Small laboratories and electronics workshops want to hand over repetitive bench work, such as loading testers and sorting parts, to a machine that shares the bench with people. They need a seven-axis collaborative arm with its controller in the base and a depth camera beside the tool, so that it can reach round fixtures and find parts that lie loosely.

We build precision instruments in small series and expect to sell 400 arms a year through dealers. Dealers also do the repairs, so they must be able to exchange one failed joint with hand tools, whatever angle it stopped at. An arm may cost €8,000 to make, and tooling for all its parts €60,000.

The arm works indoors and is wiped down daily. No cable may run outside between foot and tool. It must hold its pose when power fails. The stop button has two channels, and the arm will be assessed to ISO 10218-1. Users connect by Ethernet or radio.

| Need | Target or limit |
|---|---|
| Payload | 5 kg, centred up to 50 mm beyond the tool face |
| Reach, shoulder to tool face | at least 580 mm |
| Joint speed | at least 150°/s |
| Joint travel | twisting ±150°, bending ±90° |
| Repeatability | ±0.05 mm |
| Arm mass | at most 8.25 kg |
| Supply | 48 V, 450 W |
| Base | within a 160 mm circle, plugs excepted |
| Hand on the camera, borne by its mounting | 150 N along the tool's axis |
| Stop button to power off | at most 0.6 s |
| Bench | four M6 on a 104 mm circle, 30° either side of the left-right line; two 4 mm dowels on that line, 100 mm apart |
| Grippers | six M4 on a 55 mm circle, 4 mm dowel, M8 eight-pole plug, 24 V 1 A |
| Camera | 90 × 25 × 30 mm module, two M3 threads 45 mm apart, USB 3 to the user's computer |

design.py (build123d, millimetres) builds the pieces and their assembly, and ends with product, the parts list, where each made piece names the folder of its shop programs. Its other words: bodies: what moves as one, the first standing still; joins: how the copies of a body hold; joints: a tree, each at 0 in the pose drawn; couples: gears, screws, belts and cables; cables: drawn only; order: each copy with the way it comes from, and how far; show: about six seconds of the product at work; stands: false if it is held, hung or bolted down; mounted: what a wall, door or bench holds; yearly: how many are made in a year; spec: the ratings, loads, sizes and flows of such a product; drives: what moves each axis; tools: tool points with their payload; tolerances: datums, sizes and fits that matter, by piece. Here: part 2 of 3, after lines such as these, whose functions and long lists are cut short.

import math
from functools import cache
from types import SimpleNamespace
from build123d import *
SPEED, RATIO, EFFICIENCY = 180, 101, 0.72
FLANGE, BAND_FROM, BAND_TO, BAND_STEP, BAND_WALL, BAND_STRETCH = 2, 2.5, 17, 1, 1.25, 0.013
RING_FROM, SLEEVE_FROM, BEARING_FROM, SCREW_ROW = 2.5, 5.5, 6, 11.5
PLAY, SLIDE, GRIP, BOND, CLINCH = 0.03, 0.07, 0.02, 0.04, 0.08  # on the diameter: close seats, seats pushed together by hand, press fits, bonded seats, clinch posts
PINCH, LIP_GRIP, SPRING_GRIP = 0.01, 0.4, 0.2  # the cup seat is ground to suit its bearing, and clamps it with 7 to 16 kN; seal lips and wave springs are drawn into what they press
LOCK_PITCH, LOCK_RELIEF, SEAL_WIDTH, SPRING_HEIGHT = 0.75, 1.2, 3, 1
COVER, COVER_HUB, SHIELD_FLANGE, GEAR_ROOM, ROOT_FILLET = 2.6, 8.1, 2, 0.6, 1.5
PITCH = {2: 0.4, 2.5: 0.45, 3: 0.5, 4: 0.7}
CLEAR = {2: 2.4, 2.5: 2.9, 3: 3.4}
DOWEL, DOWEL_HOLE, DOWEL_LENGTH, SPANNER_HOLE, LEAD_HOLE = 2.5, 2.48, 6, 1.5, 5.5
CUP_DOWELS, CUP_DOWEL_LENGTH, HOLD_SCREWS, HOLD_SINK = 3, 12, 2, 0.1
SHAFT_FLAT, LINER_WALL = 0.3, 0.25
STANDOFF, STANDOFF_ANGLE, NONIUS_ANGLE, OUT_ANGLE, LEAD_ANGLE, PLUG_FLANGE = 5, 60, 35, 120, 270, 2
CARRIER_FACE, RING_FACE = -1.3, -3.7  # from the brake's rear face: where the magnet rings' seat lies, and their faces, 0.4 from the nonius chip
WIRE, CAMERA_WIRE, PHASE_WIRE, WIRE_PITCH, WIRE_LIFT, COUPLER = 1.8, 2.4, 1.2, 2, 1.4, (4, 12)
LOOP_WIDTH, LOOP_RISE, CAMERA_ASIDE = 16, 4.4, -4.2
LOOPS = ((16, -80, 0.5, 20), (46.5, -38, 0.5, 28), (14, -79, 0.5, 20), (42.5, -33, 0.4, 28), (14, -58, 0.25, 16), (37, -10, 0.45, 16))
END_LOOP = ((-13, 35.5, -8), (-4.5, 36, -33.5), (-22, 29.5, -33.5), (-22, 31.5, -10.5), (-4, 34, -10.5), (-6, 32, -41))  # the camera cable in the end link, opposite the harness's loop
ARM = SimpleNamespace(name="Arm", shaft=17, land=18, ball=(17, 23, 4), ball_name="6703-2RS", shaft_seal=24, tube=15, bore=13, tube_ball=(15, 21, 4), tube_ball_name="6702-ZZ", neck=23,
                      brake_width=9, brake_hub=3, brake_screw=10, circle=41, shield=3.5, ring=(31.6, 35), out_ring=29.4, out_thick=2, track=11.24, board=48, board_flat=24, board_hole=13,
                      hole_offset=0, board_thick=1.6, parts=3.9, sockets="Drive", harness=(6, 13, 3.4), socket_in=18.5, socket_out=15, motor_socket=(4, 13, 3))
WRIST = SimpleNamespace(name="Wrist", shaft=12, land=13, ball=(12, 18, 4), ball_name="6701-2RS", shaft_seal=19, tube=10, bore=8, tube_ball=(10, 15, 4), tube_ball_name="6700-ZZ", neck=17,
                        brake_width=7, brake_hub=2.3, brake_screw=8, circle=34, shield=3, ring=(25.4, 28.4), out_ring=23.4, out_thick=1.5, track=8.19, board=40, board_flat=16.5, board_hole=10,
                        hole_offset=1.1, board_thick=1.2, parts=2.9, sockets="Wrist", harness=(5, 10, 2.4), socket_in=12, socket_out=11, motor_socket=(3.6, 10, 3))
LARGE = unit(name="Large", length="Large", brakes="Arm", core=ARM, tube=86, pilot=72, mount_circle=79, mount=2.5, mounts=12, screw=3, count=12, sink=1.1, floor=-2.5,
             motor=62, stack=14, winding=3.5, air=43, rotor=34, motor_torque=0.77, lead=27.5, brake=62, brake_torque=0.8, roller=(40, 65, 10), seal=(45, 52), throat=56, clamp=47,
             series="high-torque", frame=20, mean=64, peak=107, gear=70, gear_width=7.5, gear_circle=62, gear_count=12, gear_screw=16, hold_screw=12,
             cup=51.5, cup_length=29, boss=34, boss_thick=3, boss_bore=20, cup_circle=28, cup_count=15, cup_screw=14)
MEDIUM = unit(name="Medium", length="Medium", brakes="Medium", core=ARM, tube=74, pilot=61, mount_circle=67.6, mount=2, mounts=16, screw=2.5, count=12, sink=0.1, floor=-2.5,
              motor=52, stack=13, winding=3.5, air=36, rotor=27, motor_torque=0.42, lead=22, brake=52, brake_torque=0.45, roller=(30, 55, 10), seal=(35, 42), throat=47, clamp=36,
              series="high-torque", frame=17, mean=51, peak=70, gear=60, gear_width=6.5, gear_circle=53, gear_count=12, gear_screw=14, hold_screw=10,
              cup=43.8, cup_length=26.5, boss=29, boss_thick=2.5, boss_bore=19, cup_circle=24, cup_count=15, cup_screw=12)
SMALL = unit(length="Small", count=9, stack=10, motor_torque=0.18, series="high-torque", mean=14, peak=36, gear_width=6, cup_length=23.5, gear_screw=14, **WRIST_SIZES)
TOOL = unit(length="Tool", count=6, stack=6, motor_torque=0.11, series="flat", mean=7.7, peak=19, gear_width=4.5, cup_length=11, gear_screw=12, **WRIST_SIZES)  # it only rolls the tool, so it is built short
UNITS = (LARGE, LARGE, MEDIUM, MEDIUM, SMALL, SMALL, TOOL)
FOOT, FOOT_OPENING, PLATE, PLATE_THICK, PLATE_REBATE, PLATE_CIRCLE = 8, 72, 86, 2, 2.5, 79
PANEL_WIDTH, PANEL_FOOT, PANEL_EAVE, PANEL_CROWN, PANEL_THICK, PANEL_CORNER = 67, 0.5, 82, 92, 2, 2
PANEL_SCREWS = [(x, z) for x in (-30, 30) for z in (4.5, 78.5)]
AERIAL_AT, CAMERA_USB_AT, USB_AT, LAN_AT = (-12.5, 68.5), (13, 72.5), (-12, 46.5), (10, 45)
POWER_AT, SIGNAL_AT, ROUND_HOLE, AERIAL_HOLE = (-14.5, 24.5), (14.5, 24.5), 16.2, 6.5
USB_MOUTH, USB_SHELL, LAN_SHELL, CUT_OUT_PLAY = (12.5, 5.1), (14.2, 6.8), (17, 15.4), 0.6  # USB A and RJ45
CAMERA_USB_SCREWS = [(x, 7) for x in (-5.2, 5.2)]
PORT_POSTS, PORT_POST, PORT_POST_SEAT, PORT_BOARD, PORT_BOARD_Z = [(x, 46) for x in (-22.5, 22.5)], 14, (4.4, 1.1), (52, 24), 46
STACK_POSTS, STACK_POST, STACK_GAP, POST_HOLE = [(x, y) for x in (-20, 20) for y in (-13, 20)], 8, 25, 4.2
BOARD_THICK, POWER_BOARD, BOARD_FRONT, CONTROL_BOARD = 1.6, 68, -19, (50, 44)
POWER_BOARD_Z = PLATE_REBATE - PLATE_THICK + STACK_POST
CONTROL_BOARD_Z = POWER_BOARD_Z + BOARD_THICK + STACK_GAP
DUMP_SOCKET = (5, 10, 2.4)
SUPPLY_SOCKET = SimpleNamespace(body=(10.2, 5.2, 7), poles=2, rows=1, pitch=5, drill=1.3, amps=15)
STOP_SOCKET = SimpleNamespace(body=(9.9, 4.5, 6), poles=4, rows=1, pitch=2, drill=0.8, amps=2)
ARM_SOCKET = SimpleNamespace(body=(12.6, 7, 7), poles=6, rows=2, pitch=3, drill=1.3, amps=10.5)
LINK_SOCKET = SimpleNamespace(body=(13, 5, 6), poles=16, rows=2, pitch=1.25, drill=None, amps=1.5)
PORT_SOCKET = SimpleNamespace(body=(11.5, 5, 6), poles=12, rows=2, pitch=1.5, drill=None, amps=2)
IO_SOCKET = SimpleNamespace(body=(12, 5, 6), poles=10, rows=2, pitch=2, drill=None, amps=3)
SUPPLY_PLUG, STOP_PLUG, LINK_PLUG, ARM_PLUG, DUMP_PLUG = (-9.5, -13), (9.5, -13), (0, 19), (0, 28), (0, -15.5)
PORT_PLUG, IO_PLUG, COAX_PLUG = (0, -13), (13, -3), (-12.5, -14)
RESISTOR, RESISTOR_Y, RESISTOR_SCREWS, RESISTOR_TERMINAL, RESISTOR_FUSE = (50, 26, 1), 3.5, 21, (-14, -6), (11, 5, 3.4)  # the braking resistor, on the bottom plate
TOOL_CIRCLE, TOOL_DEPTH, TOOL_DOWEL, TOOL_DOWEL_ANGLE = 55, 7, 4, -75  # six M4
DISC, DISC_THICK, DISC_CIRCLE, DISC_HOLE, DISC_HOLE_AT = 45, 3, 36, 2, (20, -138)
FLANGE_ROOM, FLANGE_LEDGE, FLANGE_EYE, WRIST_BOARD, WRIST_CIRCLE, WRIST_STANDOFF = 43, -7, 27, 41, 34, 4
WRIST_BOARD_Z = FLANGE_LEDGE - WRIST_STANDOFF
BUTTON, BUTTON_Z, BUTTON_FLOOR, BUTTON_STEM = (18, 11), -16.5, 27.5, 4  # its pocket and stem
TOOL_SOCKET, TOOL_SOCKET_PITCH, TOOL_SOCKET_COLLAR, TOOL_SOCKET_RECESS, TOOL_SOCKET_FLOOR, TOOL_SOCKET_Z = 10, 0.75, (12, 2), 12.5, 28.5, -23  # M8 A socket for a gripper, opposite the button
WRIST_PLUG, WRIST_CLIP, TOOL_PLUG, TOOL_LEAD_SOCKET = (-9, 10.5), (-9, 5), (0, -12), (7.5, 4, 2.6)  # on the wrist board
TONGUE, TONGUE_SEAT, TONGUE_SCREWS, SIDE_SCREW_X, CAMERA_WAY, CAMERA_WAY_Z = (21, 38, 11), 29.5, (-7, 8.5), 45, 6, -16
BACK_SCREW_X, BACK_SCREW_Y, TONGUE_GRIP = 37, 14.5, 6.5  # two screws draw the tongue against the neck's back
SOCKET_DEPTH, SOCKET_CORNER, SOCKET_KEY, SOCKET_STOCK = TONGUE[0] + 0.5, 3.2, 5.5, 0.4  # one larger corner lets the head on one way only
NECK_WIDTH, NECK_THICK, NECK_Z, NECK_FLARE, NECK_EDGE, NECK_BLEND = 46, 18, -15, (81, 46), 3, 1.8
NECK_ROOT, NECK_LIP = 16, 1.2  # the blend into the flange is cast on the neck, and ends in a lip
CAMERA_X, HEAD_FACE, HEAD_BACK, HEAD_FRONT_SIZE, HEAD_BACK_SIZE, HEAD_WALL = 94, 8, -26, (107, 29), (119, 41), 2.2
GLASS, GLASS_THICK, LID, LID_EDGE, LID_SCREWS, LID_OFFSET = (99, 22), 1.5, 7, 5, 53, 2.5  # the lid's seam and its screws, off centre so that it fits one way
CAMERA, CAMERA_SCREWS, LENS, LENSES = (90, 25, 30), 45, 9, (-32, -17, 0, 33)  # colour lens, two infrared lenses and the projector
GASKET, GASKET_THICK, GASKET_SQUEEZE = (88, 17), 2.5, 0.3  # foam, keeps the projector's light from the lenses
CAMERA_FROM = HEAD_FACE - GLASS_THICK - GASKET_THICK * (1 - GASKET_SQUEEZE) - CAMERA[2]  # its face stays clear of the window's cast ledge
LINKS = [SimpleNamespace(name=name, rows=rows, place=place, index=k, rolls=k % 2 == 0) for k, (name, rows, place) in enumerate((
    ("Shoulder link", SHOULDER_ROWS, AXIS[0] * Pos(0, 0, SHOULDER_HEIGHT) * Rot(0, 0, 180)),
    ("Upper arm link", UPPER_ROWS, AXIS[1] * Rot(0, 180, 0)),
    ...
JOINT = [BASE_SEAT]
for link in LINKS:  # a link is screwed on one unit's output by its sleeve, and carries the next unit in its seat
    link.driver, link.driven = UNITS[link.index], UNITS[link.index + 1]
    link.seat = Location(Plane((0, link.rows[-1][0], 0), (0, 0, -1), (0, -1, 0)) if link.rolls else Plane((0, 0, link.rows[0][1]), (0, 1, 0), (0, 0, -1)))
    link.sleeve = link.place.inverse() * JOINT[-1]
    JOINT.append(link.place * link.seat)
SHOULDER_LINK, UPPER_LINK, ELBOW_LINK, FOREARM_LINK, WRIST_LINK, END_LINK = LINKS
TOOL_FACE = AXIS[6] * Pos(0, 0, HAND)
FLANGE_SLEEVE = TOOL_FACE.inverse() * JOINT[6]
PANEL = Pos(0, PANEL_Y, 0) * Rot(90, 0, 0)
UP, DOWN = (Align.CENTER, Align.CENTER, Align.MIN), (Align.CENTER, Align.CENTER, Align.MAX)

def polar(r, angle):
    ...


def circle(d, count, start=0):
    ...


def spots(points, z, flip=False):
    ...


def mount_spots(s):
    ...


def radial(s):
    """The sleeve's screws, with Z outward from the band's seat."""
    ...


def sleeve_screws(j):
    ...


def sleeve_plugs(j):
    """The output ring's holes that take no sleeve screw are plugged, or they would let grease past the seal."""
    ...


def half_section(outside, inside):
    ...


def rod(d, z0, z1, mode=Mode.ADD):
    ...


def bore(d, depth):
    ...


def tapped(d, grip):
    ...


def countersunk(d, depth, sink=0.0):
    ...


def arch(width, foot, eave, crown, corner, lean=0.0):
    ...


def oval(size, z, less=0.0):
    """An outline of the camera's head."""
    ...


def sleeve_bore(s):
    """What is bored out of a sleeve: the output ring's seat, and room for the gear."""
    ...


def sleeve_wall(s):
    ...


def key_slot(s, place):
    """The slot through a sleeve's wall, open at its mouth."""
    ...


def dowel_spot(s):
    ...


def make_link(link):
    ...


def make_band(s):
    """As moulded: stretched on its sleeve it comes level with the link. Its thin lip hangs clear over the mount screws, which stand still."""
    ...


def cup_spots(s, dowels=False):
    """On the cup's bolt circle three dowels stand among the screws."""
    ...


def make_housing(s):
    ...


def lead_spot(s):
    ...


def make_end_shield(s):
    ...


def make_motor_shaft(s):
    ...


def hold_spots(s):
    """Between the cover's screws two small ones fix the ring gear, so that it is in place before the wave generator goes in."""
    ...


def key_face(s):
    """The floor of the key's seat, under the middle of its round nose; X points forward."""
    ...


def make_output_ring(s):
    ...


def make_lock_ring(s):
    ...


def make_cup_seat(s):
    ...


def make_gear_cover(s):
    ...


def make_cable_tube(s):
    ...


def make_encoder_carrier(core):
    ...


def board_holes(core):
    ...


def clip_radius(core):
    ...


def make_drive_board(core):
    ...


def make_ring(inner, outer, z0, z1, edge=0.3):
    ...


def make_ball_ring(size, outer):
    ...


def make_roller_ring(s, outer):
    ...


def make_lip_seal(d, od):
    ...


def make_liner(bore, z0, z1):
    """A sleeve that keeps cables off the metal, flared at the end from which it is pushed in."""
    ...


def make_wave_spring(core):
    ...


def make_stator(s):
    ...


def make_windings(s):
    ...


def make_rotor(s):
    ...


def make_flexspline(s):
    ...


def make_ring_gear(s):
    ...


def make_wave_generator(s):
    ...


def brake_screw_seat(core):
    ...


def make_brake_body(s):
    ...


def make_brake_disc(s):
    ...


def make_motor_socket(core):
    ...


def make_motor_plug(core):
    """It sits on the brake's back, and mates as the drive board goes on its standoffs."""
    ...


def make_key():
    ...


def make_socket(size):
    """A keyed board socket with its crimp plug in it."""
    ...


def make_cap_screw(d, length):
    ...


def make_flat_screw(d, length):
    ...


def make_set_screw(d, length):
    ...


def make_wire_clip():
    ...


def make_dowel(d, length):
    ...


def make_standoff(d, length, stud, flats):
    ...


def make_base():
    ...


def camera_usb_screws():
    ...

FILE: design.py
def panel_blank():
    with BuildSketch() as blank:
        add(arch(PANEL_WIDTH, PANEL_FOOT, PANEL_EAVE, PANEL_CROWN, PANEL_CORNER))
        fillet(blank.vertices().group_by(Axis.Y)[0], 1)
        for at, (w, h) in ((CAMERA_USB_AT, USB_SHELL), (USB_AT, USB_SHELL[::-1]), (LAN_AT, LAN_SHELL)):
            with Locations(at):
                RectangleRounded(w + CUT_OUT_PLAY, h + CUT_OUT_PLAY, 0.5, mode=Mode.SUBTRACT)
        with Locations(POWER_AT, SIGNAL_AT):
            Circle(ROUND_HOLE / 2, mode=Mode.SUBTRACT)
        with Locations(AERIAL_AT):
            Circle(AERIAL_HOLE / 2, mode=Mode.SUBTRACT)
    return blank.sketch


def make_panel():
    with BuildPart() as panel:
        extrude(panel_blank(), amount=PANEL_THICK, dir=(0, 0, -1))
        with Locations(PANEL_SCREWS):
            countersunk(2.5, PANEL_THICK)
        with Locations(camera_usb_screws()):
            countersunk(2, PANEL_THICK)
        with Locations(spots(PORT_POSTS, -PANEL_THICK, True)):
            bore(*PORT_POST_SEAT)
    return panel.part


def resistor_spots():
    return [(x, RESISTOR_Y) for x in (-RESISTOR_SCREWS, RESISTOR_SCREWS)]


def make_resistor():
    with BuildPart() as resistor:  # a thick film on a steel plate
        with Locations((0, RESISTOR_Y)):
            Box(*RESISTOR, align=UP)
        with Locations(RESISTOR_TERMINAL):
            Box(8, 6, 3.4, align=UP)
        with Locations((0, RESISTOR_Y)):
            Box(*RESISTOR_FUSE, align=UP)  # thermal fuse, in series with the film
        with Locations(spots(resistor_spots(), RESISTOR[2])):
            bore(CLEAR[2.5], RESISTOR[2])
    return resistor.part


def make_bottom_plate():
    with BuildPart() as plate:
        rod(PLATE - 0.4, 0, PLATE_THICK)
        with Locations(spots(circle(PLATE_CIRCLE, 4) + resistor_spots(), 0, True)):
            countersunk(2.5, PLATE_THICK)
        with Locations(spots(STACK_POSTS, PLATE_THICK)):
            bore(POST_HOLE, PLATE_THICK)
    return plate.part


def make_power_board():
    with BuildPart() as board:
        with BuildSketch():
            Circle(POWER_BOARD / 2)
            with Locations((0, BOARD_FRONT)):
                Rectangle(POWER_BOARD, POWER_BOARD, align=(Align.CENTER, Align.MAX), mode=Mode.SUBTRACT)
            with Locations(STACK_POSTS):
                Circle(1.6, mode=Mode.SUBTRACT)
        extrude(amount=BOARD_THICK)
    return board.part


def make_control_board():
    with BuildPart() as board:
        with BuildSketch():
            with Locations((0, BOARD_FRONT + CONTROL_BOARD[1] / 2)):
                RectangleRounded(*CONTROL_BOARD, 3)
            with Locations(STACK_POSTS):
                Circle(1.6, mode=Mode.SUBTRACT)
        extrude(amount=BOARD_THICK)
    return board.part


def make_port_board():
    with BuildPart() as board:
        with BuildSketch():
            with Locations((0, PORT_BOARD_Z)):
                RectangleRounded(*PORT_BOARD, 2)
            with Locations(PORT_POSTS):
                Circle(1.35, mode=Mode.SUBTRACT)
        extrude(amount=BOARD_THICK)
    return board.part


def make_post(d, thread, z0, z1, tapped_from):
    with BuildPart() as post:
        rod(d, z0, z1)
        rod(thread, tapped_from, z1, Mode.SUBTRACT)
    return post.part


def make_round_socket():
    with BuildPart() as shell:  # push-pull socket, M16 x 1
        revolve(half_section([(16, -20, 0.5), (16, 0), (20, 0), (20, 1.5), (18, 3.2)], [(13.4, -20), (13.4, 3.2, 0.3)]))
        with Locations(spots(circle(20, 3, 90), 3.2)):
            bore(2, 2.4)  # notches for the spanner
    return shell.part


def make_round_insert(rings, contact):
    with BuildPart() as insert:
        rod(13.4, -20, 1.5)
        with Locations([(x, y, 1.5) for d, count in rings for x, y in circle(d, count, 90)]):
            bore(contact, 5)
    return insert.part


def make_nut(thread, flats, thick):
    with BuildPart() as nut:
        with BuildSketch():
            RegularPolygon(flats / 2, 6, major_radius=False)
            Circle(thread / 2, mode=Mode.SUBTRACT)
        extrude(amount=thick)
    return nut.part


def make_usb_socket(flanged):
    with BuildPart() as socket:  # USB A
        with Locations((0, 0, 0.3)):
            Box(*USB_SHELL, PORT_POST + PANEL_THICK + 0.3, align=DOWN)
        if flanged:
            with Locations((0, 3, -PANEL_THICK)):
                Box(17, 14, 5, align=DOWN)
            with Locations(spots(CAMERA_USB_SCREWS, -PANEL_THICK)):
                bore(2, 5)
        with BuildSketch(Plane.XY.offset(0.3)):
            Rectangle(*USB_MOUTH)
            with Locations((0, -1)):
                Rectangle(11.1, 1.8, mode=Mode.SUBTRACT)  # tongue
        extrude(amount=-9, mode=Mode.SUBTRACT)
    return socket.part


def make_lan_socket():
    with BuildPart() as socket:  # RJ45
        with Locations((0, 0, 0.3)):
            Box(*LAN_SHELL, PORT_POST + PANEL_THICK + 0.3, align=DOWN)
        with BuildSketch(Plane.XY.offset(0.3)):
            for y, w, h in ((1.6, 11.9, 7), (-2.7, 6.3, 1.7), (-4.6, 4.1, 2.2)):
                with Locations((0, y)):
                    Rectangle(w, h)
        extrude(amount=-12, mode=Mode.SUBTRACT)
        with Locations((-5.8, -4.6, 0.3), (5.8, -4.6, 0.3)):
            Box(3.6, 2.6, 0.4, align=DOWN, mode=Mode.SUBTRACT)  # lamps
    return socket.part


def make_aerial_jack():
    with BuildPart() as jack:  # SMA bulkhead, 1/4-36
        rod(6.35, -PANEL_THICK, 8)
        with BuildSketch(Plane.XY.offset(-PANEL_THICK)):
            RegularPolygon(4, 6, major_radius=False)
        extrude(amount=-2)
        rod(4, -9, -PANEL_THICK - 2)
    return jack.part


def make_aerial():
    with BuildPart() as aerial:
        rod(9.5, 1.8, 8.5)
        rod(7.5, 8.5, 12)
        with Locations((0, 0, 16)):
            Box(9, 8.5, 9)
        with Locations(Pos(0, 0, 16) * Rot(-90, 0, 0)):
            rod(8.2, 0, 29.5)
        fillet(aerial.edges().sort_by(Axis.Y)[-1], 3.6)
        rod(6.35, 1.8, 8, Mode.SUBTRACT)
    return aerial.part


# ---- Tool flange and camera ----
def flange_profile():
    face = FLANGE_SLEEVE.position.Z
    inside = [(d, z + face, *edge) for d, z, *edge in sleeve_bore(TOOL)[:3]]
    gear_room = face + TOOL.gear_to + COVER + 1.5
    return ([(TOOL.band_seat, face + SLEEVE_FROM, 0.3), (TOOL.band_seat, face + BAND_TO), (TOOL.tube, face + BAND_TO), (TOOL.tube, 0, 0.5)],
            [*inside, (inside[-1][0], gear_room), (FLANGE_ROOM, gear_room), (FLANGE_ROOM, FLANGE_LEDGE), (FLANGE_EYE, FLANGE_LEDGE), (FLANGE_EYE, -DISC_THICK), (DISC, -DISC_THICK), (DISC, 0, 0.3)])


TONGUE_FACE = Location(Plane((TONGUE_SEAT, 0, NECK_Z), (0, 1, 0), (1, 0, 0)))
BUTTON_FACE = Location(Plane((0, -BUTTON_FLOOR, BUTTON_Z), (1, 0, 0), (0, -1, 0)))
SOCKET_FACE = Location(Plane((0, TOOL_SOCKET_FLOOR, TOOL_SOCKET_Z), (1, 0, 0), (0, 1, 0)))
TONGUE_HOLES = [(y, 0) for y in TONGUE_SCREWS]
BACK_FACES = spots([(BACK_SCREW_X, y) for y in (-BACK_SCREW_Y, BACK_SCREW_Y)], NECK_Z - NECK_THICK / 2, True)
SIDE_FACES = [Location(Plane((SIDE_SCREW_X, side * NECK_WIDTH / 2, NECK_Z), (1, 0, 0), (0, side, 0))) for side in (-1, 1)]


def wrist_board_holes():
    return circle(WRIST_CIRCLE, 3, STANDOFF_ANGLE)


def make_tool_flange():
    with BuildPart() as flange:
        revolve(half_section(*flange_profile()))
        with Locations(circle(TOOL_CIRCLE, 6, 30)):
            tapped(4, TOOL_DEPTH - 1)
        with Locations(polar(TOOL_CIRCLE / 2, TOOL_DOWEL_ANGLE)):
            bore(TOOL_DOWEL, TOOL_DEPTH)
        with Locations(spots(circle(DISC_CIRCLE, 3), -DISC_THICK)):
            bore(2.5, -DISC_THICK - FLANGE_LEDGE)
        with Locations(spots(wrist_board_holes(), -DISC_THICK)):
            bore(2, -DISC_THICK - FLANGE_LEDGE)
        with Locations([FLANGE_SLEEVE * spot for spot in radial(TOOL)]):
            countersunk(3, sleeve_wall(TOOL) + 1, TOOL.sink)
        key_slot(TOOL, FLANGE_SLEEVE)
        with Locations(SOCKET_FACE):
            Cylinder(TOOL_SOCKET_RECESS / 2, 5, align=UP, mode=Mode.SUBTRACT)
            bore(TOOL_SOCKET, 9)
        with Locations(TONGUE_FACE):
            Box(TONGUE[1], TONGUE[2] + 0.1, 3, align=UP, mode=Mode.SUBTRACT)
            with Locations(TONGUE_HOLES):
                bore(3, 11)
            with Locations((0, CAMERA_WAY_Z - NECK_Z)):
                bore(CAMERA_WAY, 11)
        with BuildSketch(Plane(BUTTON_FACE)):
            SlotOverall(BUTTON[0] + 0.4, BUTTON[1] + 0.4)
        extrude(amount=5, mode=Mode.SUBTRACT)
        with Locations(BUTTON_FACE):
            bore(BUTTON_STEM + 0.5, 8)
    return flange.part


def make_tool_socket():
    collar, height = TOOL_SOCKET_COLLAR
    with BuildPart() as socket:  # M8 A, IEC 61076-2-104
        revolve(half_section([(TOOL_SOCKET, -8, 0.4), (TOOL_SOCKET, 0), (collar, 0), (collar, height, 0.3)], [(0, -8), (0, height - 0.5), (5.4, height - 0.5), (5.4, -5), (8, -5), (8, height)]))
        with Locations(spots([(0, 0), *circle(3.3, 7)], height - 0.5)):
            bore(0.7, 4)
        with Locations(spots(circle(collar, 4, 45), height)):
            bore(1.6, 1)  # for a face spanner
    return socket.part


def disc_profile():
    return [(DISC - 0.1, -DISC_THICK, 0.4), (DISC - 0.1, 0, 0.3)]


def make_centre_disc():
    with BuildPart() as disc:
        rod(DISC - 0.1, -DISC_THICK, 0)
        for (_, _, edge), rim in zip(disc_profile(), (0, -1)):
            chamfer(disc.edges().filter_by(GeomType.CIRCLE).sort_by(Axis.Z)[rim], edge)
        with Locations(circle(DISC_CIRCLE, 3)):
            countersunk(2.5, DISC_THICK)
        with Locations(polar(*DISC_HOLE_AT)):
            bore(DISC_HOLE, DISC_THICK)
    return disc.part


def make_wrist_board():
    with BuildPart() as board:
        with BuildSketch():
            Circle(WRIST_BOARD / 2)
            with Locations([(x, -y) for x, y in wrist_board_holes()]):
                Circle(1.1, mode=Mode.SUBTRACT)
        extrude(amount=WRIST.board_thick)
    return board.part


BUTTON_REACH = BUTTON_FLOOR - FLANGE_ROOM / 2 + 0.2  # from the pocket's floor to the barb
BUTTON_BARB, BUTTON_PLAY = 1.9, 0.1  # with the barb's float this play takes up the tolerances; the switch needs 0.25 of the button's 1.4 of stroke


def make_button():
    with BuildPart() as button:
        with BuildSketch():
            SlotOverall(*BUTTON)
        extrude(amount=5)
        with Locations(Pos(0, 0, -BUTTON_FLOOR) * Rot(90, 0, 0)):
            Cylinder(TOOL.tube / 2 - 0.4, 30, mode=Mode.INTERSECT)
        with BuildSketch():
            SlotOverall(BUTTON[0] - 3, BUTTON[1] - 3)
        extrude(amount=1.4, mode=Mode.SUBTRACT)  # room to press it in
        rod(BUTTON_STEM, -BUTTON_REACH, 1.4)
        with Locations((0, 0, -BUTTON_REACH)):
            Cone(BUTTON_STEM / 2 - 0.3, BUTTON_STEM / 2 + 0.7, BUTTON_BARB, align=DOWN)
    return button.part


def make_tact_switch():
    with BuildPart() as switch:  # side-actuated
        Box(6, 3.5, 7.3, align=UP)
        with Locations(Pos(0, 1.75, WRIST_BOARD_Z - WRIST.board_thick - BUTTON_Z) * Rot(-90, 0, 0)):
            rod(3.5, 0, 1.5)
    return switch.part


def tongue_outline(play=0.0, less=0.0):
    """The play lies at the sides and the front; the back bears."""
    with BuildSketch() as outline:
        with Locations((0, play / 2)):
            Rectangle(TONGUE[1] + play - 2 * less, TONGUE[2] + play - 2 * less)
        fillet(outline.vertices().sort_by_distance(TONGUE[1:])[1:], SOCKET_CORNER - less)
        fillet(outline.vertices().sort_by_distance(TONGUE[1:])[0], SOCKET_KEY - less)
    return outline.sketch


def tongue_taps():
    """Where the bracket's screws go into the tongue: one at each side, two at the back."""
    return [*(Pos(side * TONGUE[1] / 2, 0, SIDE_SCREW_X - TONGUE_SEAT) * Rot(0, 90 * side, 0) for side in (-1, 1)),
            *(Pos(side * BACK_SCREW_Y, -TONGUE[2] / 2, BACK_SCREW_X - TONGUE_SEAT) * Rot(90, 0, 0) for side in (-1, 1))]


def make_tongue():
    length = TONGUE[0]
    with BuildPart() as tongue:
        extrude(tongue_outline(), amount=length)
        with Locations(spots(TONGUE_HOLES, length)):
            bore(CLEAR[3], length)
        with Locations((0, CAMERA_WAY_Z - NECK_Z, length)):
            bore(CAMERA_WAY, length)
        with Locations(tongue_taps()):
            tapped(2.5, TONGUE_GRIP)
    return tongue.part


def neck_outline():
    half, start, (x, y) = NECK_WIDTH / 2, SIDE_SCREW_X + 4, NECK_FLARE
    rim = TOOL.tube / 2 + NECK_LIP
    angle = math.degrees(math.asin((half + NECK_ROOT) / (rim + NECK_ROOT)))
    root = polar(rim + NECK_ROOT, angle)[0]
    with BuildSketch(Plane.XY.offset(NECK_Z - NECK_THICK / 2)) as outline:
        with BuildLine():
            for side in (-1, 1):
                Line((0, 0), polar(rim, side * angle))
                TangentArc((root, side * half), polar(rim, side * angle), tangent=(-1, 0))
                Line((root, side * half), (start, side * half))
                TangentArc((start, side * half), (x, side * y), tangent=(1, 0))
                Polyline((x, side * y), (CAMERA_X, side * y), (CAMERA_X, 0))
        make_face()
    return outline.sketch


@cache
def bracket_body():
    with BuildPart() as body:
        extrude(neck_outline(), amount=NECK_THICK, dir=(0, 0, 1))
        fillet([e for e in body.edges() if e.bounding_box().size.X > 1 and TOOL.tube / 3 < e.center().X < NECK_FLARE[0]], NECK_EDGE)
        loft([oval(HEAD_BACK_SIZE, HEAD_BACK), oval(HEAD_FRONT_SIZE, HEAD_FACE)])
        fillet(body.edges(Select.NEW), NECK_BLEND)
        fillet(body.edges().group_by(Axis.Z)[-1], 1)
        rod(TOOL.tube + 0.4, HEAD_BACK, HEAD_FACE, Mode.SUBTRACT)  # saddle
    return body.part


def lid_spots():
    return [(CAMERA_X + LID_OFFSET, y) for y in (-LID_SCREWS, LID_SCREWS)]


@cache
def head_room():
    with BuildPart() as room:
        loft([oval(HEAD_BACK_SIZE, HEAD_BACK, HEAD_WALL), oval(HEAD_FRONT_SIZE, HEAD_FACE, HEAD_WALL - 0.3)])
        split(bisect_by=Plane.XY.offset(HEAD_FACE - 2.7), keep=Keep.BOTTOM)
        with BuildSketch(Plane.XY.offset(HEAD_BACK)):
            with Locations([(x, y + math.copysign(4, y)) for x, y in lid_spots()]):
                SlotCenterToCenter(8, 6, rotation=90)
        extrude(amount=HEAD_FACE - HEAD_BACK, mode=Mode.SUBTRACT)  # ribs for the lid's screws
    return room.part


def tongue_socket(less=0.0):
    return tongue_outline(SLIDE, less)


def neck_room():
    """As cast. The tongue's socket is milled in its mouth."""
    with BuildPart() as room:
        with BuildSketch(Plane(TONGUE_FACE).offset(-15)):
            add(tongue_socket(SOCKET_STOCK))
        extrude(amount=CAMERA_X - TONGUE_SEAT + 5)
    return room.part


def window_opening():
    with BuildPart() as opening:
        extrude(oval(GLASS, HEAD_FACE, -0.2), amount=-GLASS_THICK)
        extrude(oval(GLASS, HEAD_FACE, 1.5), amount=-3)
    return opening.part


def make_camera_bracket():
    with BuildPart() as bracket:
        add(bracket_body())
        add([head_room(), neck_room(), window_opening()], mode=Mode.SUBTRACT)
        extrude(TONGUE_FACE * Pos(0, 0, SOCKET_DEPTH) * tongue_socket(), amount=-SOCKET_DEPTH - 15, mode=Mode.SUBTRACT)
        with Locations(SIDE_FACES + BACK_FACES):
            countersunk(2.5, 5)
        with Locations(spots(lid_spots(), HEAD_BACK, True)):
            tapped(2.5, 12 - LID)
    return bracket.part

def camera_screw_spots():
    return [(CAMERA_X, y) for y in (-CAMERA_SCREWS / 2, CAMERA_SCREWS / 2)]


@cache
def lid_blank():
    with BuildPart() as lid:
        extrude(oval(HEAD_BACK_SIZE, HEAD_BACK), amount=-LID)
        fillet(lid.edges().group_by(Axis.Z)[0], LID_EDGE)
        offset(amount=-HEAD_WALL, openings=lid.faces().sort_by(Axis.Z)[-1])
        with Locations(lid_spots()):
            rod(6.5, HEAD_BACK - LID + 1, HEAD_BACK)
        with Locations(camera_screw_spots()):
            rod(8, HEAD_BACK - LID + 1, CAMERA_FROM)
    return lid.part


def make_camera_lid():
    with BuildPart() as lid:
        add(lid_blank())
        for d, points in ((2.5, lid_spots()), (3, camera_screw_spots())):
            with Locations(spots(points, HEAD_BACK - LID, True)):
                countersunk(d, LID + 2)
    return lid.part


def make_window():
    with BuildPart() as window:
        with BuildSketch():
            SlotOverall(*GLASS)
        extrude(amount=GLASS_THICK)
    return window.part


def make_camera():
    with BuildPart() as camera:
        extrude(oval(CAMERA[:2], CAMERA_FROM), amount=CAMERA[2])
        with Locations(spots(camera_screw_spots(), CAMERA_FROM, True)):
            bore(3, 5)
        with Locations([(CAMERA_X, y, CAMERA_FROM + CAMERA[2]) for y in LENSES]):
            bore(LENS, 1)
    return camera.part


def make_gasket():
    with BuildPart() as gasket:
        with BuildSketch():
            SlotOverall(*GASKET)
            with Locations([(x, 0) for x in LENSES]):
                Circle(LENS / 2 + 1.5, mode=Mode.SUBTRACT)
        extrude(amount=GASKET_THICK)
    return gasket.part


# ---- What a joint unit holds: kind of piece -> whose name it takes, and where its copies lie ----
def unit_places(j):
    s, core, here = UNITS[j], UNITS[j].core, [Location()]
    like = SMALL if s is TOOL else s  # J7 shares shield and cover with the longer wrist joints
    board = Pos(0, 0, s.board_to) * Rot(180, 0, 0)  # its parts face away from the motor
    brake, rings, boss = Pos(0, 0, s.brake_from), [Pos(0, 0, s.rings)], s.cup_from + s.boss_thick
    balls, tube_ball = [Pos(0, 0, s.ball_from), Pos(0, 0, s.journal)], [Pos(0, 0, s.tube_ball_from)]
    motor_plug = Rot(0, 0, LEAD_ANGLE) * Pos(core.circle / 2, 0)
    places = {kind: (s.name, here) for kind in ("lock ring", "cup seat", "band", "roller inner ring", "roller outer ring")}
    places |= {kind: (s.length, here) for kind in ("housing", "output ring", "motor shaft", "cable tube", "tube liner", "stator", "windings", "rotor", "flexspline", "ring gear", "wave generator")}
    return places | {
        "end shield": (s.name, [Pos(0, 0, s.shield_from - like.shield_from)]), "gear cover": (s.name, [Pos(0, 0, s.gear_to - like.gear_to)]), "output seal": (s.name, [Pos(0, 0, RING_FROM + 0.1)]),
        "mount screw": (s.name, spots(mount_spots(s), FLANGE)), "cup screw": (s.name, spots(cup_spots(s), boss)), "cup dowel": (s.name, spots(cup_spots(s, True), boss - CUP_DOWEL_LENGTH)),
        "gear screw": (s.length, spots(circle(s.gear_circle, s.gear_count), s.gear_to + COVER)), "hold screw": (s.name, spots(hold_spots(s), s.gear_to - HOLD_SINK)),
        "key": ("Link", [Location(key_face(s))]),
        "ball inner ring": (core.name, balls), "ball outer ring": (core.name, balls), "wave spring": (core.name, [Pos(0, 0, s.shaft_to - SPRING_GRIP)]), "shaft seal": (core.name, [Pos(0, 0, s.floor)]),
        "brake body": (s.brakes, [brake]), "brake disc": (s.brakes, [brake]), "brake screw": (core.name, spots(circle(s.brake_circle, 3), s.brake_from + brake_screw_seat(core), True)),
        "encoder carrier": (core.name, [brake]), "tube bearing inner ring": (core.name, tube_ball), "tube bearing outer ring": (core.name, tube_ball),
        "motor magnet ring": (core.name, rings), "output magnet ring": (core.name, rings), "drive board": (core.name, [board]),
        "standoff": ("Short", spots(board_holes(core), s.brake_from, True)),
        "lead bush": (core.name, [Pos(*lead_spot(s), s.shield_from)]), "screw": ("Shield", spots(circle(s.shield_circle, 4, 45), s.shield_from, True)), "board screw": ("Drive", spots(board_holes(core), s.board_from, True)),
        "sleeve screw": ("Link", [spot * Pos(0, 0, -s.sink) for spot in sleeve_screws(j)]), "dowel": ("Housing", [Pos(*dowel_spot(s), FLANGE - DOWEL_LENGTH)]),
        "harness socket": (core.sockets, [Rot(0, 0, angle) * Pos(r, 0, s.board_from) * Rot(180, 0, 0) for r, angle in ((core.socket_in, 0), (core.socket_out, OUT_ANGLE))]),
        "clip": ("Harness", [Rot(0, 0, OUT_ANGLE) * Pos(clip_radius(core), 0, s.board_from) * Rot(180, 0, 0)]),
        "plug": ("Ring", [spot * Pos(0, 0, -sleeve_wall(s) - 0.9) for spot in sleeve_plugs(j)]),
        "motor socket": (core.sockets, [Pos(0, 0, s.board_to) * motor_plug]), "motor plug": (core.name, [brake * motor_plug])}


HOLDS = [unit_places(j) for j in range(len(UNITS))]


def in_units(name, part):
    return [JOINT[j] * spot * part for j, holds in enumerate(HOLDS) for kind, (owner, places) in holds.items() if f"{owner} {kind}" == name for spot in places]


def copies(j, *kinds):
    """The names of joint j's copies of these kinds."""
    names = []
    for kind in kinds:
        owner, places = HOLDS[j][kind]
        before = sum(len(holds[kind][1]) for holds in HOLDS[:j] if holds[kind][0] == owner)
        names += [f"{owner} {kind}-{before + k + 1}" for k in range(len(places))]
    return names


# ---- Cable ways ----
def at(frame, *points):
    return [(frame * Pos(p)).position for p in points]


def service_loop(start, end, share, width, length, rise=LOOP_RISE):
    """The corners of one full turn on the run from start to end. It lies out along X by width, and rises past itself."""
    start, end = Vector(start), Vector(end)
    middle, along = start + (end - start) * share, (end - start).normalized()
    up = along.cross(Vector(1, 0, 0)).normalized()
    return [middle + along * (a * length / 2) + (b * width, 0, 0) + up * (rise * (k / 3 - 0.5)) for k, (a, b) in enumerate(((1, 0), (1, 1), (-1, 1), (-1, 0)))]


def through_link(link, x, lift, aside, ahead, width, length):
    """From the tube before a link, round its service loop, to the corners ahead. lift: how far this cable lies outside the harness at the tube's mouth."""
    y, z, share, _ = LOOPS[link.index]
    over = link.driver.front + 3 + lift
    if link.rolls:
        mouth = [(x, 0.3 - lift, link.sleeve.position.Z + over + step) for step in (-16, 0)]
    else:
        mouth = [(x, link.sleeve.position.Y + over + step, lift - 0.3) for step in (-16, 0)]
    start, end = Vector(x + aside, y, z), at(link.place.inverse(), ahead[0])[0]
    return at(link.place, *mouth, start, *service_loop(start, end, share, width, length)) + ahead


def camera_into_tube(j):
    s, (depth, width, _) = UNITS[j], UNITS[j].core.harness
    z, (x, y), side = s.board_from - 3.8, polar(1.9, OUT_ANGLE + 180), -width / 2 - 1.7
    if j % 2:  # beside the harness socket
        return at(JOINT[j], (s.core.board_flat + 1.5, side, z + 1.7), (s.core.socket_in - depth / 2, side, z), (x, y, z), (x, y, s.rings + 6))
    if s is TOOL:
        return at(JOINT[j], (30, -6, z - 0.3), (x, y, z + 0.2), (x, y, s.rings + 6))
    return at(JOINT[j], (x, y, z - 4), (x, y, s.rings + 6))


COUPLED = LINKS[:-1]  # the camera cable parts in these links, so that a joint can be changed on its own; J6 and J7 share a length


def camera_run(link):
    corners = through_link(link, 0, 2.2, CAMERA_ASIDE, camera_into_tube(link.index + 1), -LOOP_WIDTH, LOOP_WIDTH)
    return corners if link in COUPLED else [*corners[:2], *at(link.place, *END_LOOP), *corners[-2:]]


def coupler_leg(link):
    """The run that leaves the service loop."""
    return camera_run(link)[6:8]


def coupler_spot(link):
    start, end = coupler_leg(link)
    return Location(Plane(start + (end - start).normalized() * (3.4 * CAMERA_WIRE + COUPLER[1] / 2), z_dir=end - start))


HEAD_COUPLER = TOOL_FACE * Pos(TONGUE_SEAT + TONGUE[0] + COUPLER[1] / 2 + 2, 0, CAMERA_WAY_Z) * Rot(0, 90, 0)  # it passes the tongue's liner, and takes the camera's own lead
PORT_FACE = PANEL * Pos(0, 0, -PANEL_THICK - PORT_POST)
WRIST_BOARD_AT = TOOL_FACE * Pos(0, 0, WRIST_BOARD_Z) * Rot(180, 0, 0)
SWITCH_Y = BUTTON_FLOOR - BUTTON_REACH - BUTTON_BARB - BUTTON_PLAY - 3.25
POWER_TOP, CONTROL_TOP = POWER_BOARD_Z + BOARD_THICK, CONTROL_BOARD_Z + BOARD_THICK
LINK_SOCKETS = [Pos(*LINK_PLUG, POWER_TOP), *spots([LINK_PLUG], CONTROL_BOARD_Z, True)]
PORT_SOCKETS = [Pos(*PORT_PLUG, CONTROL_TOP), PORT_FACE * Pos(0, PORT_BOARD_Z + 8, -BOARD_THICK) * Rot(180, 0, 0)]

if __name__ == "__main__":
    cap, flat = cache(make_cap_screw), cache(make_flat_screw)
    round_socket, round_nut, link_socket, port_socket = make_round_socket(), make_nut(16, 19, 3), make_socket(LINK_SOCKET.body), make_socket(PORT_SOCKET.body)
    flange_standoff, coupler = make_standoff(2, WRIST_STANDOFF, 3, 4), make_ring(CAMERA_WIRE, COUPLER[0], -COUPLER[1] / 2, COUPLER[1] / 2)
    stack_post, port_post, stack_standoff = make_post(POST_HOLE, 3, 0, STACK_POST, 0), make_post(PORT_POST_SEAT[0] + CLINCH, 2.5, -PORT_POST_SEAT[1], PORT_POST, 6), make_standoff(3, STACK_GAP, 6, 5.5)
    assembly = Compound(children=[
        Location() * make_base(),  # Base-1
        SHOULDER_LINK.place * make_link(SHOULDER_LINK),  # Shoulder link-1
        UPPER_LINK.place * make_link(UPPER_LINK),  # Upper arm link-1
        ELBOW_LINK.place * make_link(ELBOW_LINK),  # Elbow link-1
        FOREARM_LINK.place * make_link(FOREARM_LINK),  # Forearm link-1
        WRIST_LINK.place * make_link(WRIST_LINK),  # Wrist link-1
        END_LINK.place * make_link(END_LINK),  # End link-1
        *in_units("Large band", make_band(LARGE)),  # Large band
        *in_units("Large housing", make_housing(LARGE)),  # Large housing
        *in_units("Large end shield", make_end_shield(LARGE)),  # Large end shield
        *in_units("Large motor shaft", make_motor_shaft(LARGE)),  # Large motor shaft
        *in_units("Large output ring", make_output_ring(LARGE)),  # Large output ring
        *in_units("Large lock ring", make_lock_ring(LARGE)),  # Large lock ring
        *in_units("Large cup seat", make_cup_seat(LARGE)),  # Large cup seat
        *in_units("Large gear cover", make_gear_cover(LARGE)),  # Large gear cover
        *in_units("Large cable tube", make_cable_tube(LARGE)),  # Large cable tube
        *in_units("Large tube liner", make_liner(LARGE.core.bore, LARGE.rings - 0.3, LARGE.front)),  # Large tube liner
        *in_units("Large stator", make_stator(LARGE)),  # Large stator
        *in_units("Large windings", make_windings(LARGE)),  # Large windings
        *in_units("Large rotor", make_rotor(LARGE)),  # Large rotor
        *in_units("Large flexspline", make_flexspline(LARGE)),  # Large flexspline
        *in_units("Large ring gear", make_ring_gear(LARGE)),  # Large ring gear
        *in_units("Large wave generator", make_wave_generator(LARGE)),  # Large wave generator
        *in_units("Large roller inner ring", make_roller_ring(LARGE, False)),  # Large roller inner ring
        *in_units("Large roller outer ring", make_roller_ring(LARGE, True)),  # Large roller outer ring
        *in_units("Large output seal", make_lip_seal(*LARGE.seal)),  # Large output seal
        *in_units("Large mount screw", cap(LARGE.mount, 8)),  # Large mount screw
        *in_units("Large cup screw", cap(LARGE.screw, LARGE.cup_screw)),  # Large cup screw
        *in_units("Large cup dowel", make_dowel(LARGE.screw, CUP_DOWEL_LENGTH)),  # Large cup dowel
        *in_units("Large gear screw", flat(LARGE.screw, LARGE.gear_screw)),  # Large gear screw
        *in_units("Large hold screw", flat(2, LARGE.hold_screw)),  # Large hold screw
        *in_units("Medium band", make_band(MEDIUM)),  # Medium band
        *in_units("Medium housing", make_housing(MEDIUM)),  # Medium housing
        *in_units("Medium end shield", make_end_shield(MEDIUM)),  # Medium end shield
        *in_units("Medium motor shaft", make_motor_shaft(MEDIUM)),  # Medium motor shaft
        *in_units("Medium output ring", make_output_ring(MEDIUM)),  # Medium output ring
        *in_units("Medium lock ring", make_lock_ring(MEDIUM)),  # Medium lock ring
        *in_units("Medium cup seat", make_cup_seat(MEDIUM)),  # Medium cup seat
        *in_units("Medium gear cover", make_gear_cover(MEDIUM)),  # Medium gear cover
        *in_units("Medium cable tube", make_cable_tube(MEDIUM)),  # Medium cable tube
        *in_units("Medium tube liner", make_liner(MEDIUM.core.bore, MEDIUM.rings - 0.3, MEDIUM.front)),  # Medium tube liner
        *in_units("Medium stator", make_stator(MEDIUM)),  # Medium stator
        *in_units("Medium windings", make_windings(MEDIUM)),  # Medium windings
        *in_units("Medium rotor", make_rotor(MEDIUM)),  # Medium rotor
        *in_units("Medium flexspline", make_flexspline(MEDIUM)),  # Medium flexspline
        *in_units("Medium ring gear", make_ring_gear(MEDIUM)),  # Medium ring gear
        *in_units("Medium wave generator", make_wave_generator(MEDIUM)),  # Medium wave generator
        *in_units("Medium roller inner ring", make_roller_ring(MEDIUM, False)),  # Medium roller inner ring
        *in_units("Medium roller outer ring", make_roller_ring(MEDIUM, True)),  # Medium roller outer ring
        *in_units("Medium output seal", make_lip_seal(*MEDIUM.seal)),  # Medium output seal
        *in_units("Medium mount screw", cap(MEDIUM.mount, 8)),  # Medium mount screw
        *in_units("Medium cup screw", cap(MEDIUM.screw, MEDIUM.cup_screw)),  # Medium cup screw
        *in_units("Medium cup dowel", make_dowel(MEDIUM.screw, CUP_DOWEL_LENGTH)),  # Medium cup dowel
        *in_units("Medium gear screw", flat(MEDIUM.screw, MEDIUM.gear_screw)),  # Medium gear screw
        *in_units("Medium hold screw", flat(2, MEDIUM.hold_screw)),  # Medium hold screw
        *in_units("Small band", make_band(SMALL)),  # Small band
        *in_units("Small housing", make_housing(SMALL)),  # Small housing
        *in_units("Small end shield", make_end_shield(SMALL)),  # Small end shield
        *in_units("Small motor shaft", make_motor_shaft(SMALL)),  # Small motor shaft
        *in_units("Small output ring", make_output_ring(SMALL)),  # Small output ring
        *in_units("Small lock ring", make_lock_ring(SMALL)),  # Small lock ring
        *in_units("Small cup seat", make_cup_seat(SMALL)),  # Small cup seat
        *in_units("Small gear cover", make_gear_cover(SMALL)),  # Small gear cover
        *in_units("Small cable tube", make_cable_tube(SMALL)),  # Small cable tube
        *in_units("Small tube liner", make_liner(SMALL.core.bore, SMALL.rings - 0.3, SMALL.front)),  # Small tube liner
        *in_units("Small stator", make_stator(SMALL)),  # Small stator
        *in_units("Small windings", make_windings(SMALL)),  # Small windings
        *in_units("Small rotor", make_rotor(SMALL)),  # Small rotor
        *in_units("Small flexspline", make_flexspline(SMALL)),  # Small flexspline
        *in_units("Small ring gear", make_ring_gear(SMALL)),  # Small ring gear
        *in_units("Small wave generator", make_wave_generator(SMALL)),  # Small wave generator
        *in_units("Small roller inner ring", make_roller_ring(SMALL, False)),  # Small roller inner ring
        *in_units("Small roller outer ring", make_roller_ring(SMALL, True)),  # Small roller outer ring
        *in_units("Small output seal", make_lip_seal(*SMALL.seal)),  # Small output seal
        *in_units("Small mount screw", cap(SMALL.mount, 8)),  # Small mount screw
        *in_units("Small cup screw", cap(SMALL.screw, SMALL.cup_screw)),  # Small cup screw
        *in_units("Small cup dowel", make_dowel(SMALL.screw, CUP_DOWEL_LENGTH)),  # Small cup dowel
        *in_units("Small gear screw", flat(SMALL.screw, SMALL.gear_screw)),  # Small gear screw
        *in_units("Small hold screw", flat(2, SMALL.hold_screw)),  # Small hold screw
        *in_units("Tool housing", make_housing(TOOL)),  # Tool housing
        *in_units("Tool motor shaft", make_motor_shaft(TOOL)),  # Tool motor shaft
        *in_units("Tool output ring", make_output_ring(TOOL)),  # Tool output ring
        *in_units("Tool cable tube", make_cable_tube(TOOL)),  # Tool cable tube
        *in_units("Tool tube liner", make_liner(TOOL.core.bore, TOOL.rings - 0.3, TOOL.front)),  # Tool tube liner
        *in_units("Tool stator", make_stator(TOOL)),  # Tool stator
        *in_units("Tool windings", make_windings(TOOL)),  # Tool windings
        *in_units("Tool rotor", make_rotor(TOOL)),  # Tool rotor
        *in_units("Tool flexspline", make_flexspline(TOOL)),  # Tool flexspline
        *in_units("Tool ring gear", make_ring_gear(TOOL)),  # Tool ring gear
        *in_units("Tool wave generator", make_wave_generator(TOOL)),  # Tool wave generator
        *in_units("Tool gear screw", flat(TOOL.screw, TOOL.gear_screw)),  # Tool gear screw
        *in_units("Arm brake body", make_brake_body(LARGE)),  # Arm brake body
        *in_units("Arm brake disc", make_brake_disc(LARGE)),  # Arm brake disc
        *in_units("Medium brake body", make_brake_body(MEDIUM)),  # Medium brake body
        *in_units("Medium brake disc", make_brake_disc(MEDIUM)),  # Medium brake disc
        *in_units("Wrist brake body", make_brake_body(SMALL)),  # Wrist brake body
        *in_units("Wrist brake disc", make_brake_disc(SMALL)),  # Wrist brake disc
        *in_units("Arm encoder carrier", make_encoder_carrier(ARM)),  # Arm encoder carrier
        *in_units("Arm drive board", make_drive_board(ARM)),  # Arm drive board
        *in_units("Arm ball inner ring", make_ball_ring(ARM.ball, False)),  # Arm ball inner ring
        *in_units("Arm ball outer ring", make_ball_ring(ARM.ball, True)),  # Arm ball outer ring
        *in_units("Arm tube bearing inner ring", make_ball_ring(ARM.tube_ball, False)),  # Arm tube bearing inner ring
        *in_units("Arm tube bearing outer ring", make_ball_ring(ARM.tube_ball, True)),  # Arm tube bearing outer ring
        *in_units("Arm wave spring", make_wave_spring(ARM)),  # Arm wave spring
        *in_units("Arm brake screw", cap(2, ARM.brake_screw)),  # Arm brake screw
        *in_units("Arm shaft seal", make_lip_seal(ARM.land, ARM.shaft_seal)),  # Arm shaft seal
        *in_units("Arm lead bush", make_liner(LEAD_HOLE, 0, ARM.shield)),  # Arm lead bush
        *in_units("Arm motor magnet ring", make_ring(*ARM.ring, 0, CARRIER_FACE - RING_FACE, 0.2)),  # Arm motor magnet ring
        *in_units("Arm output magnet ring", make_ring(ARM.tube, ARM.out_ring, 0, ARM.out_thick, 0.2)),  # Arm output magnet ring
        *in_units("Arm motor plug", make_motor_plug(ARM)),  # Arm motor plug
        *in_units("Drive motor socket", make_motor_socket(ARM)),  # Drive motor socket
        *in_units("Drive harness socket", make_socket(ARM.harness)),  # Drive harness socket
        *in_units("Wrist encoder carrier", make_encoder_carrier(WRIST)),  # Wrist encoder carrier
        *in_units("Wrist drive board", make_drive_board(WRIST)),  # Wrist drive board
        *in_units("Wrist ball inner ring", make_ball_ring(WRIST.ball, False)),  # Wrist ball inner ring
        *in_units("Wrist ball outer ring", make_ball_ring(WRIST.ball, True)),  # Wrist ball outer ring
        *in_units("Wrist tube bearing inner ring", make_ball_ring(WRIST.tube_ball, False)),  # Wrist tube bearing inner ring
        *in_units("Wrist tube bearing outer ring", make_ball_ring(WRIST.tube_ball, True)),  # Wrist tube bearing outer ring
        *in_units("Wrist wave spring", make_wave_spring(WRIST)),  # Wrist wave spring
        *in_units("Wrist brake screw", cap(2, WRIST.brake_screw)),  # Wrist brake screw
        *in_units("Wrist shaft seal", make_lip_seal(WRIST.land, WRIST.shaft_seal)),  # Wrist shaft seal
        *in_units("Wrist lead bush", make_liner(LEAD_HOLE, 0, WRIST.shield)),  # Wrist lead bush
        *in_units("Wrist motor magnet ring", make_ring(*WRIST.ring, 0, CARRIER_FACE - RING_FACE, 0.2)),  # Wrist motor magnet ring
        *in_units("Wrist output magnet ring", make_ring(WRIST.tube, WRIST.out_ring, 0, WRIST.out_thick, 0.2)),  # Wrist output magnet ring
        *in_units("Wrist motor plug", make_motor_plug(WRIST)),  # Wrist motor plug
        *in_units("Wrist motor socket", make_motor_socket(WRIST)),  # Wrist motor socket
        *in_units("Wrist harness socket", make_socket(WRIST.harness)),  # Wrist harness socket
        *in_units("Short standoff", make_standoff(2, STANDOFF, 3, 4)),  # Short standoff
        *in_units("Shield screw", cap(2, 6)),  # Shield screw
        *in_units("Drive board screw", cap(2, 4)),  # Drive board screw
        *in_units("Link sleeve screw", flat(3, 8)),  # Link sleeve screw
        *in_units("Link key", make_key()),  # Link key
        *in_units("Housing dowel", make_dowel(DOWEL, DOWEL_LENGTH)),  # Housing dowel
        *in_units("Harness clip", make_wire_clip()),  # Harness clip
        *in_units("Ring plug", make_set_screw(3, 3)),  # Ring plug
        *[spot * coupler for spot in (*map(coupler_spot, COUPLED), HEAD_COUPLER)],  # Camera cable coupler
        PANEL * make_panel(),  # Panel-1
        *[PANEL * spot * flat(2.5, 6) for spot in spots(PANEL_SCREWS, 0)],  # Panel screw
        *[PANEL * Pos(at) * round_socket for at in [POWER_AT]],  # Power socket
        *[PANEL * Pos(at) * round_socket for at in [SIGNAL_AT]],  # Signal socket
        PANEL * Pos(POWER_AT) * make_round_insert([(0, 1), (6.4, 7)], 1.4),  # Power insert-1
        PANEL * Pos(SIGNAL_AT) * make_round_insert([(2.2, 2), (6.2, 9), (10.2, 15)], 1.1),  # Signal insert-1
        *[PANEL * spot * round_nut for spot in spots((POWER_AT, SIGNAL_AT), -PANEL_THICK, True)],  # Socket nut
        PANEL * Pos(CAMERA_USB_AT) * make_usb_socket(True),  # Camera USB socket-1
        *[PANEL * spot * flat(2, 6) for spot in spots(camera_usb_screws(), 0)],  # USB screw
        PANEL * Pos(USB_AT) * Rot(0, 0, -90) * make_usb_socket(False),  # USB socket-1
        PANEL * Pos(LAN_AT) * make_lan_socket(),  # Ethernet socket-1
        PANEL * Pos(AERIAL_AT) * make_aerial_jack(),  # Antenna jack-1
        PANEL * Pos(AERIAL_AT) * make_nut(6.35, 8, 1.6),  # Antenna nut-1
        PANEL * Pos(AERIAL_AT) * make_aerial(),  # Antenna-1
        *[PANEL * spot * port_post for spot in spots(PORT_POSTS, -PANEL_THICK, True)],  # Panel post
        PORT_FACE * Pos(0, 0, -BOARD_THICK) * make_port_board(),  # Connector board-1
        *[PORT_FACE * spot * cap(2.5, 8) for spot in spots(PORT_POSTS, -BOARD_THICK, True)],  # Connector board screw
        Pos(0, 0, PLATE_REBATE - PLATE_THICK) * make_bottom_plate(),  # Bottom plate-1
        *[spot * flat(2.5, 6) for spot in spots(circle(PLATE_CIRCLE, 4), PLATE_REBATE - PLATE_THICK, True)],  # Plate screw
        *[spot * stack_post for spot in spots(STACK_POSTS, PLATE_REBATE - PLATE_THICK)],  # Plate post
        Pos(0, 0, PLATE_REBATE) * make_resistor(),  # Braking resistor-1
        *[spot * flat(2.5, 6) for spot in spots(resistor_spots(), PLATE_REBATE - PLATE_THICK, True)],  # Resistor screw
        *[spot * make_nut(2.5, 5, 2) for spot in spots(resistor_spots(), PLATE_REBATE + RESISTOR[2])],  # Resistor nut
        Pos(0, 0, POWER_BOARD_Z) * make_power_board(),  # Power board-1
        Pos(*DUMP_PLUG, POWER_BOARD_Z) * Rot(180, 0, 90) * make_socket(DUMP_SOCKET),  # Resistor socket-1
        *[spot * stack_standoff for spot in spots(STACK_POSTS, POWER_TOP)],  # Stack standoff
        Pos(0, 0, CONTROL_BOARD_Z) * make_control_board(),  # Controller board-1
        *[spot * cap(3, 6) for spot in spots(STACK_POSTS, CONTROL_TOP)],  # Controller screw
        Pos(*SUPPLY_PLUG, POWER_TOP) * make_socket(SUPPLY_SOCKET.body),  # Supply socket-1
        Pos(*STOP_PLUG, POWER_TOP) * make_socket(STOP_SOCKET.body),  # Stop socket-1
        Pos(*ARM_PLUG, POWER_TOP) * make_socket(ARM_SOCKET.body),  # Arm socket-1
        Pos(*IO_PLUG, CONTROL_BOARD_Z) * Rot(180, 0, 0) * make_socket(IO_SOCKET.body),  # IO socket-1
        *[spot * link_socket for spot in LINK_SOCKETS],  # Link socket
        *[spot * port_socket for spot in PORT_SOCKETS],  # Port socket
        Pos(*COAX_PLUG, CONTROL_TOP) * make_post(2.6, 0.6, 0, 2.4, 2),  # Coax socket-1
        TOOL_FACE * make_tool_flange(),  # Tool flange-1
        TOOL_FACE * make_centre_disc(),  # Centre disc-1
        *[TOOL_FACE * spot * flat(2.5, 6) for spot in spots(circle(DISC_CIRCLE, 3), 0)],  # Disc screw
        WRIST_BOARD_AT * make_wrist_board(),  # Wrist board-1
        *[TOOL_FACE * spot * flange_standoff for spot in spots(wrist_board_holes(), FLANGE_LEDGE, True)],  # Flange standoff
        *[TOOL_FACE * spot * cap(2, 4) for spot in spots(wrist_board_holes(), WRIST_BOARD_Z - WRIST.board_thick, True)],  # Wrist board screw
        WRIST_BOARD_AT * Pos(*WRIST_PLUG, WRIST.board_thick) * Rot(0, 0, 90) * make_socket(WRIST.harness),  # Wrist socket-1
        WRIST_BOARD_AT * Pos(*WRIST_CLIP, WRIST.board_thick) * Rot(0, 0, 90) * make_wire_clip(),  # Flange clip-1
        WRIST_BOARD_AT * Pos(*TOOL_PLUG, WRIST.board_thick) * make_socket(TOOL_LEAD_SOCKET),  # Tool lead socket-1
        TOOL_FACE * SOCKET_FACE * make_tool_socket(),  # Tool socket-1
        WRIST_BOARD_AT * Pos(0, SWITCH_Y, WRIST.board_thick) * make_tact_switch(),  # Guiding switch-1
        TOOL_FACE * BUTTON_FACE * make_button(),  # Button-1
        TOOL_FACE * TONGUE_FACE * make_tongue(),  # Tongue-1
        *[TOOL_FACE * TONGUE_FACE * spot * cap(3, 30) for spot in spots(TONGUE_HOLES, TONGUE[0])],  # Tongue screw
        TOOL_FACE * TONGUE_FACE * Pos(0, CAMERA_WAY_Z - NECK_Z) * make_liner(CAMERA_WAY, FLANGE_ROOM / 2 - TONGUE_SEAT - 0.5, TONGUE[0]),  # Tongue liner-1
        TOOL_FACE * make_camera_bracket(),  # Camera bracket-1
        *[TOOL_FACE * face * flat(2.5, 10) for face in SIDE_FACES],  # Bracket screw
        TOOL_FACE * Pos(CAMERA_X, 0, HEAD_FACE - GLASS_THICK) * Rot(0, 0, 90) * make_window(),  # Window-1

        *[TOOL_FACE * face * flat(2.5, 8) for face in BACK_FACES],  # Neck screw
        TOOL_FACE * Pos(CAMERA_X, 0, CAMERA_FROM + CAMERA[2]) * Rot(0, 0, 90) * make_gasket(),  # Camera gasket-1
        TOOL_FACE * make_camera_lid(),  # Camera lid-1
        *[TOOL_FACE * spot * flat(2.5, 12) for spot in spots(lid_spots(), HEAD_BACK - LID, True)],  # Lid screw
        TOOL_FACE * make_camera(),  # Depth camera-1
        *[TOOL_FACE * spot * flat(3, 12) for spot in spots(camera_screw_spots(), HEAD_BACK - LID, True)],  # Camera screw
    ])


# ---- The product ----
BODIES = ("base", "shoulder", "upper arm", "elbow", "forearm", "wrist", "end link", "flange")
SHELLS = ("Base-1", *(f"{link.name}-1" for link in LINKS), "Tool flange-1")
WHITE, GREY, BRIGHT = "#f6f6f7 paint", "#d9dadc paint", "aluminium"
CLIP = "surface-mount holder for three 1.8 mm leads, insulating, with rounded mouths"


def named(piece, count):
    return [f"{piece}-{k + 1}" for k in range(count)]


def way(frame, *direction):
    return [round(v, 6) for v in (frame * Pos(direction or (0, 0, 1))).position - frame.position]


def made(name, material, finish, **more):
    return {name: {"folder": name.lower().replace(" ", "_"), "material": material, "finish": finish, **more}}


def bought(name, what, material, finish, grams, **more):
    return {name: {"bought": what, "material": material, "finish": finish, "grams": grams, **more}}


def thread(male, d, start, end, pitch=None):
    return {"male": male, "d": d, "pitch": pitch or PITCH[d], "from": list(start), "to": list(end)}


def standoff(name, d, length, stud, flats, grams):
    return bought(name, f"male-female hexagon standoff M{d} x {length} + {stud}, {flats} across flats, brass", "brass", "brass", grams,
                  threads=[thread(True, d, (0, 0, 0), (0, 0, -stud)), thread(False, d, (0, 0, length), (0, 0, length - 1.75 * d))])


def board_socket(name, kind):
    mounting = "through-hole" if kind.drill else "surface-mount"
    what = f"keyed {mounting} wire-to-board connector, top entry, {kind.rows} x {kind.poles // kind.rows} poles at {kind.pitch} mm, {kind.amps} A a contact"
    return bought(name, what, "PA6-GF30 V0", "white plastic", round(math.prod(kind.body) / 500, 1))


pieces = made("Base", "aluminium A356", WHITE)
for link in LINKS:
    pieces |= made(link.name, "aluminium A356", WHITE)
for s, grams in ((LARGE, (157, 66, 55, 42, 100, 68)), (MEDIUM, (106, 43, 38, 29, 62, 42)), (SMALL, (58, 22, 20, 18, 42, 24)), (TOOL, (35, 22, 12, 11, 33, 19))):
    motor = f"frameless torque motor {s.motor} x {s.stack}, bore {s.rotor}, 48 V, {s.motor_torque} N m, with thermistor"
    reducer = f"strain wave reducer, {s.series} cup component set {s.frame}, {s.gear} x {s.cup_length}, {RATIO} to 1 at the ring gear, mean {s.mean} N m, peak {s.peak} N m"
    for kind, what, material, finish, mass in zip(("stator", "windings", "rotor", "flexspline", "ring gear", "wave generator"), [motor] * 3 + [reducer] * 3,
                                                  ("laminated silicon steel", "copper, potted", "steel ring with neodymium magnets", "alloy steel", "ductile iron", "bearing steel"),
                                                  ("steel", "copper", "nickel", "bright steel", "grey steel", "bright steel"), grams):
        pieces |= bought(f"{s.length} {kind}", what, material, finish, mass)
    pieces |= made(f"{s.length} housing", "aluminium 6061-T6", "polished aluminium")
    pieces |= made(f"{s.length} output ring", "aluminium 7075-T6", BRIGHT, threads=[thread(False, s.lock, (0, 0, RING_FROM), (0, 0, BEARING_FROM + 0.3 - LOCK_RELIEF), LOCK_PITCH)])
    pieces |= made(f"{s.length} motor shaft", "alloy steel 42CrMo4", "bright steel") | made(f"{s.length} cable tube", "stainless steel 304", "stainless steel")
    pieces |= bought(f"{s.length} tube liner", f"flared PTFE cable bush {s.core.bore} x {LINER_WALL}", "PTFE", "white plastic", round(s.core.bore * (s.front - s.rings) / 580, 1))
    pieces |= {f"{s.length} gear screw": {"bought": f"ISO10642 M{s.screw}x{s.gear_screw}"}}
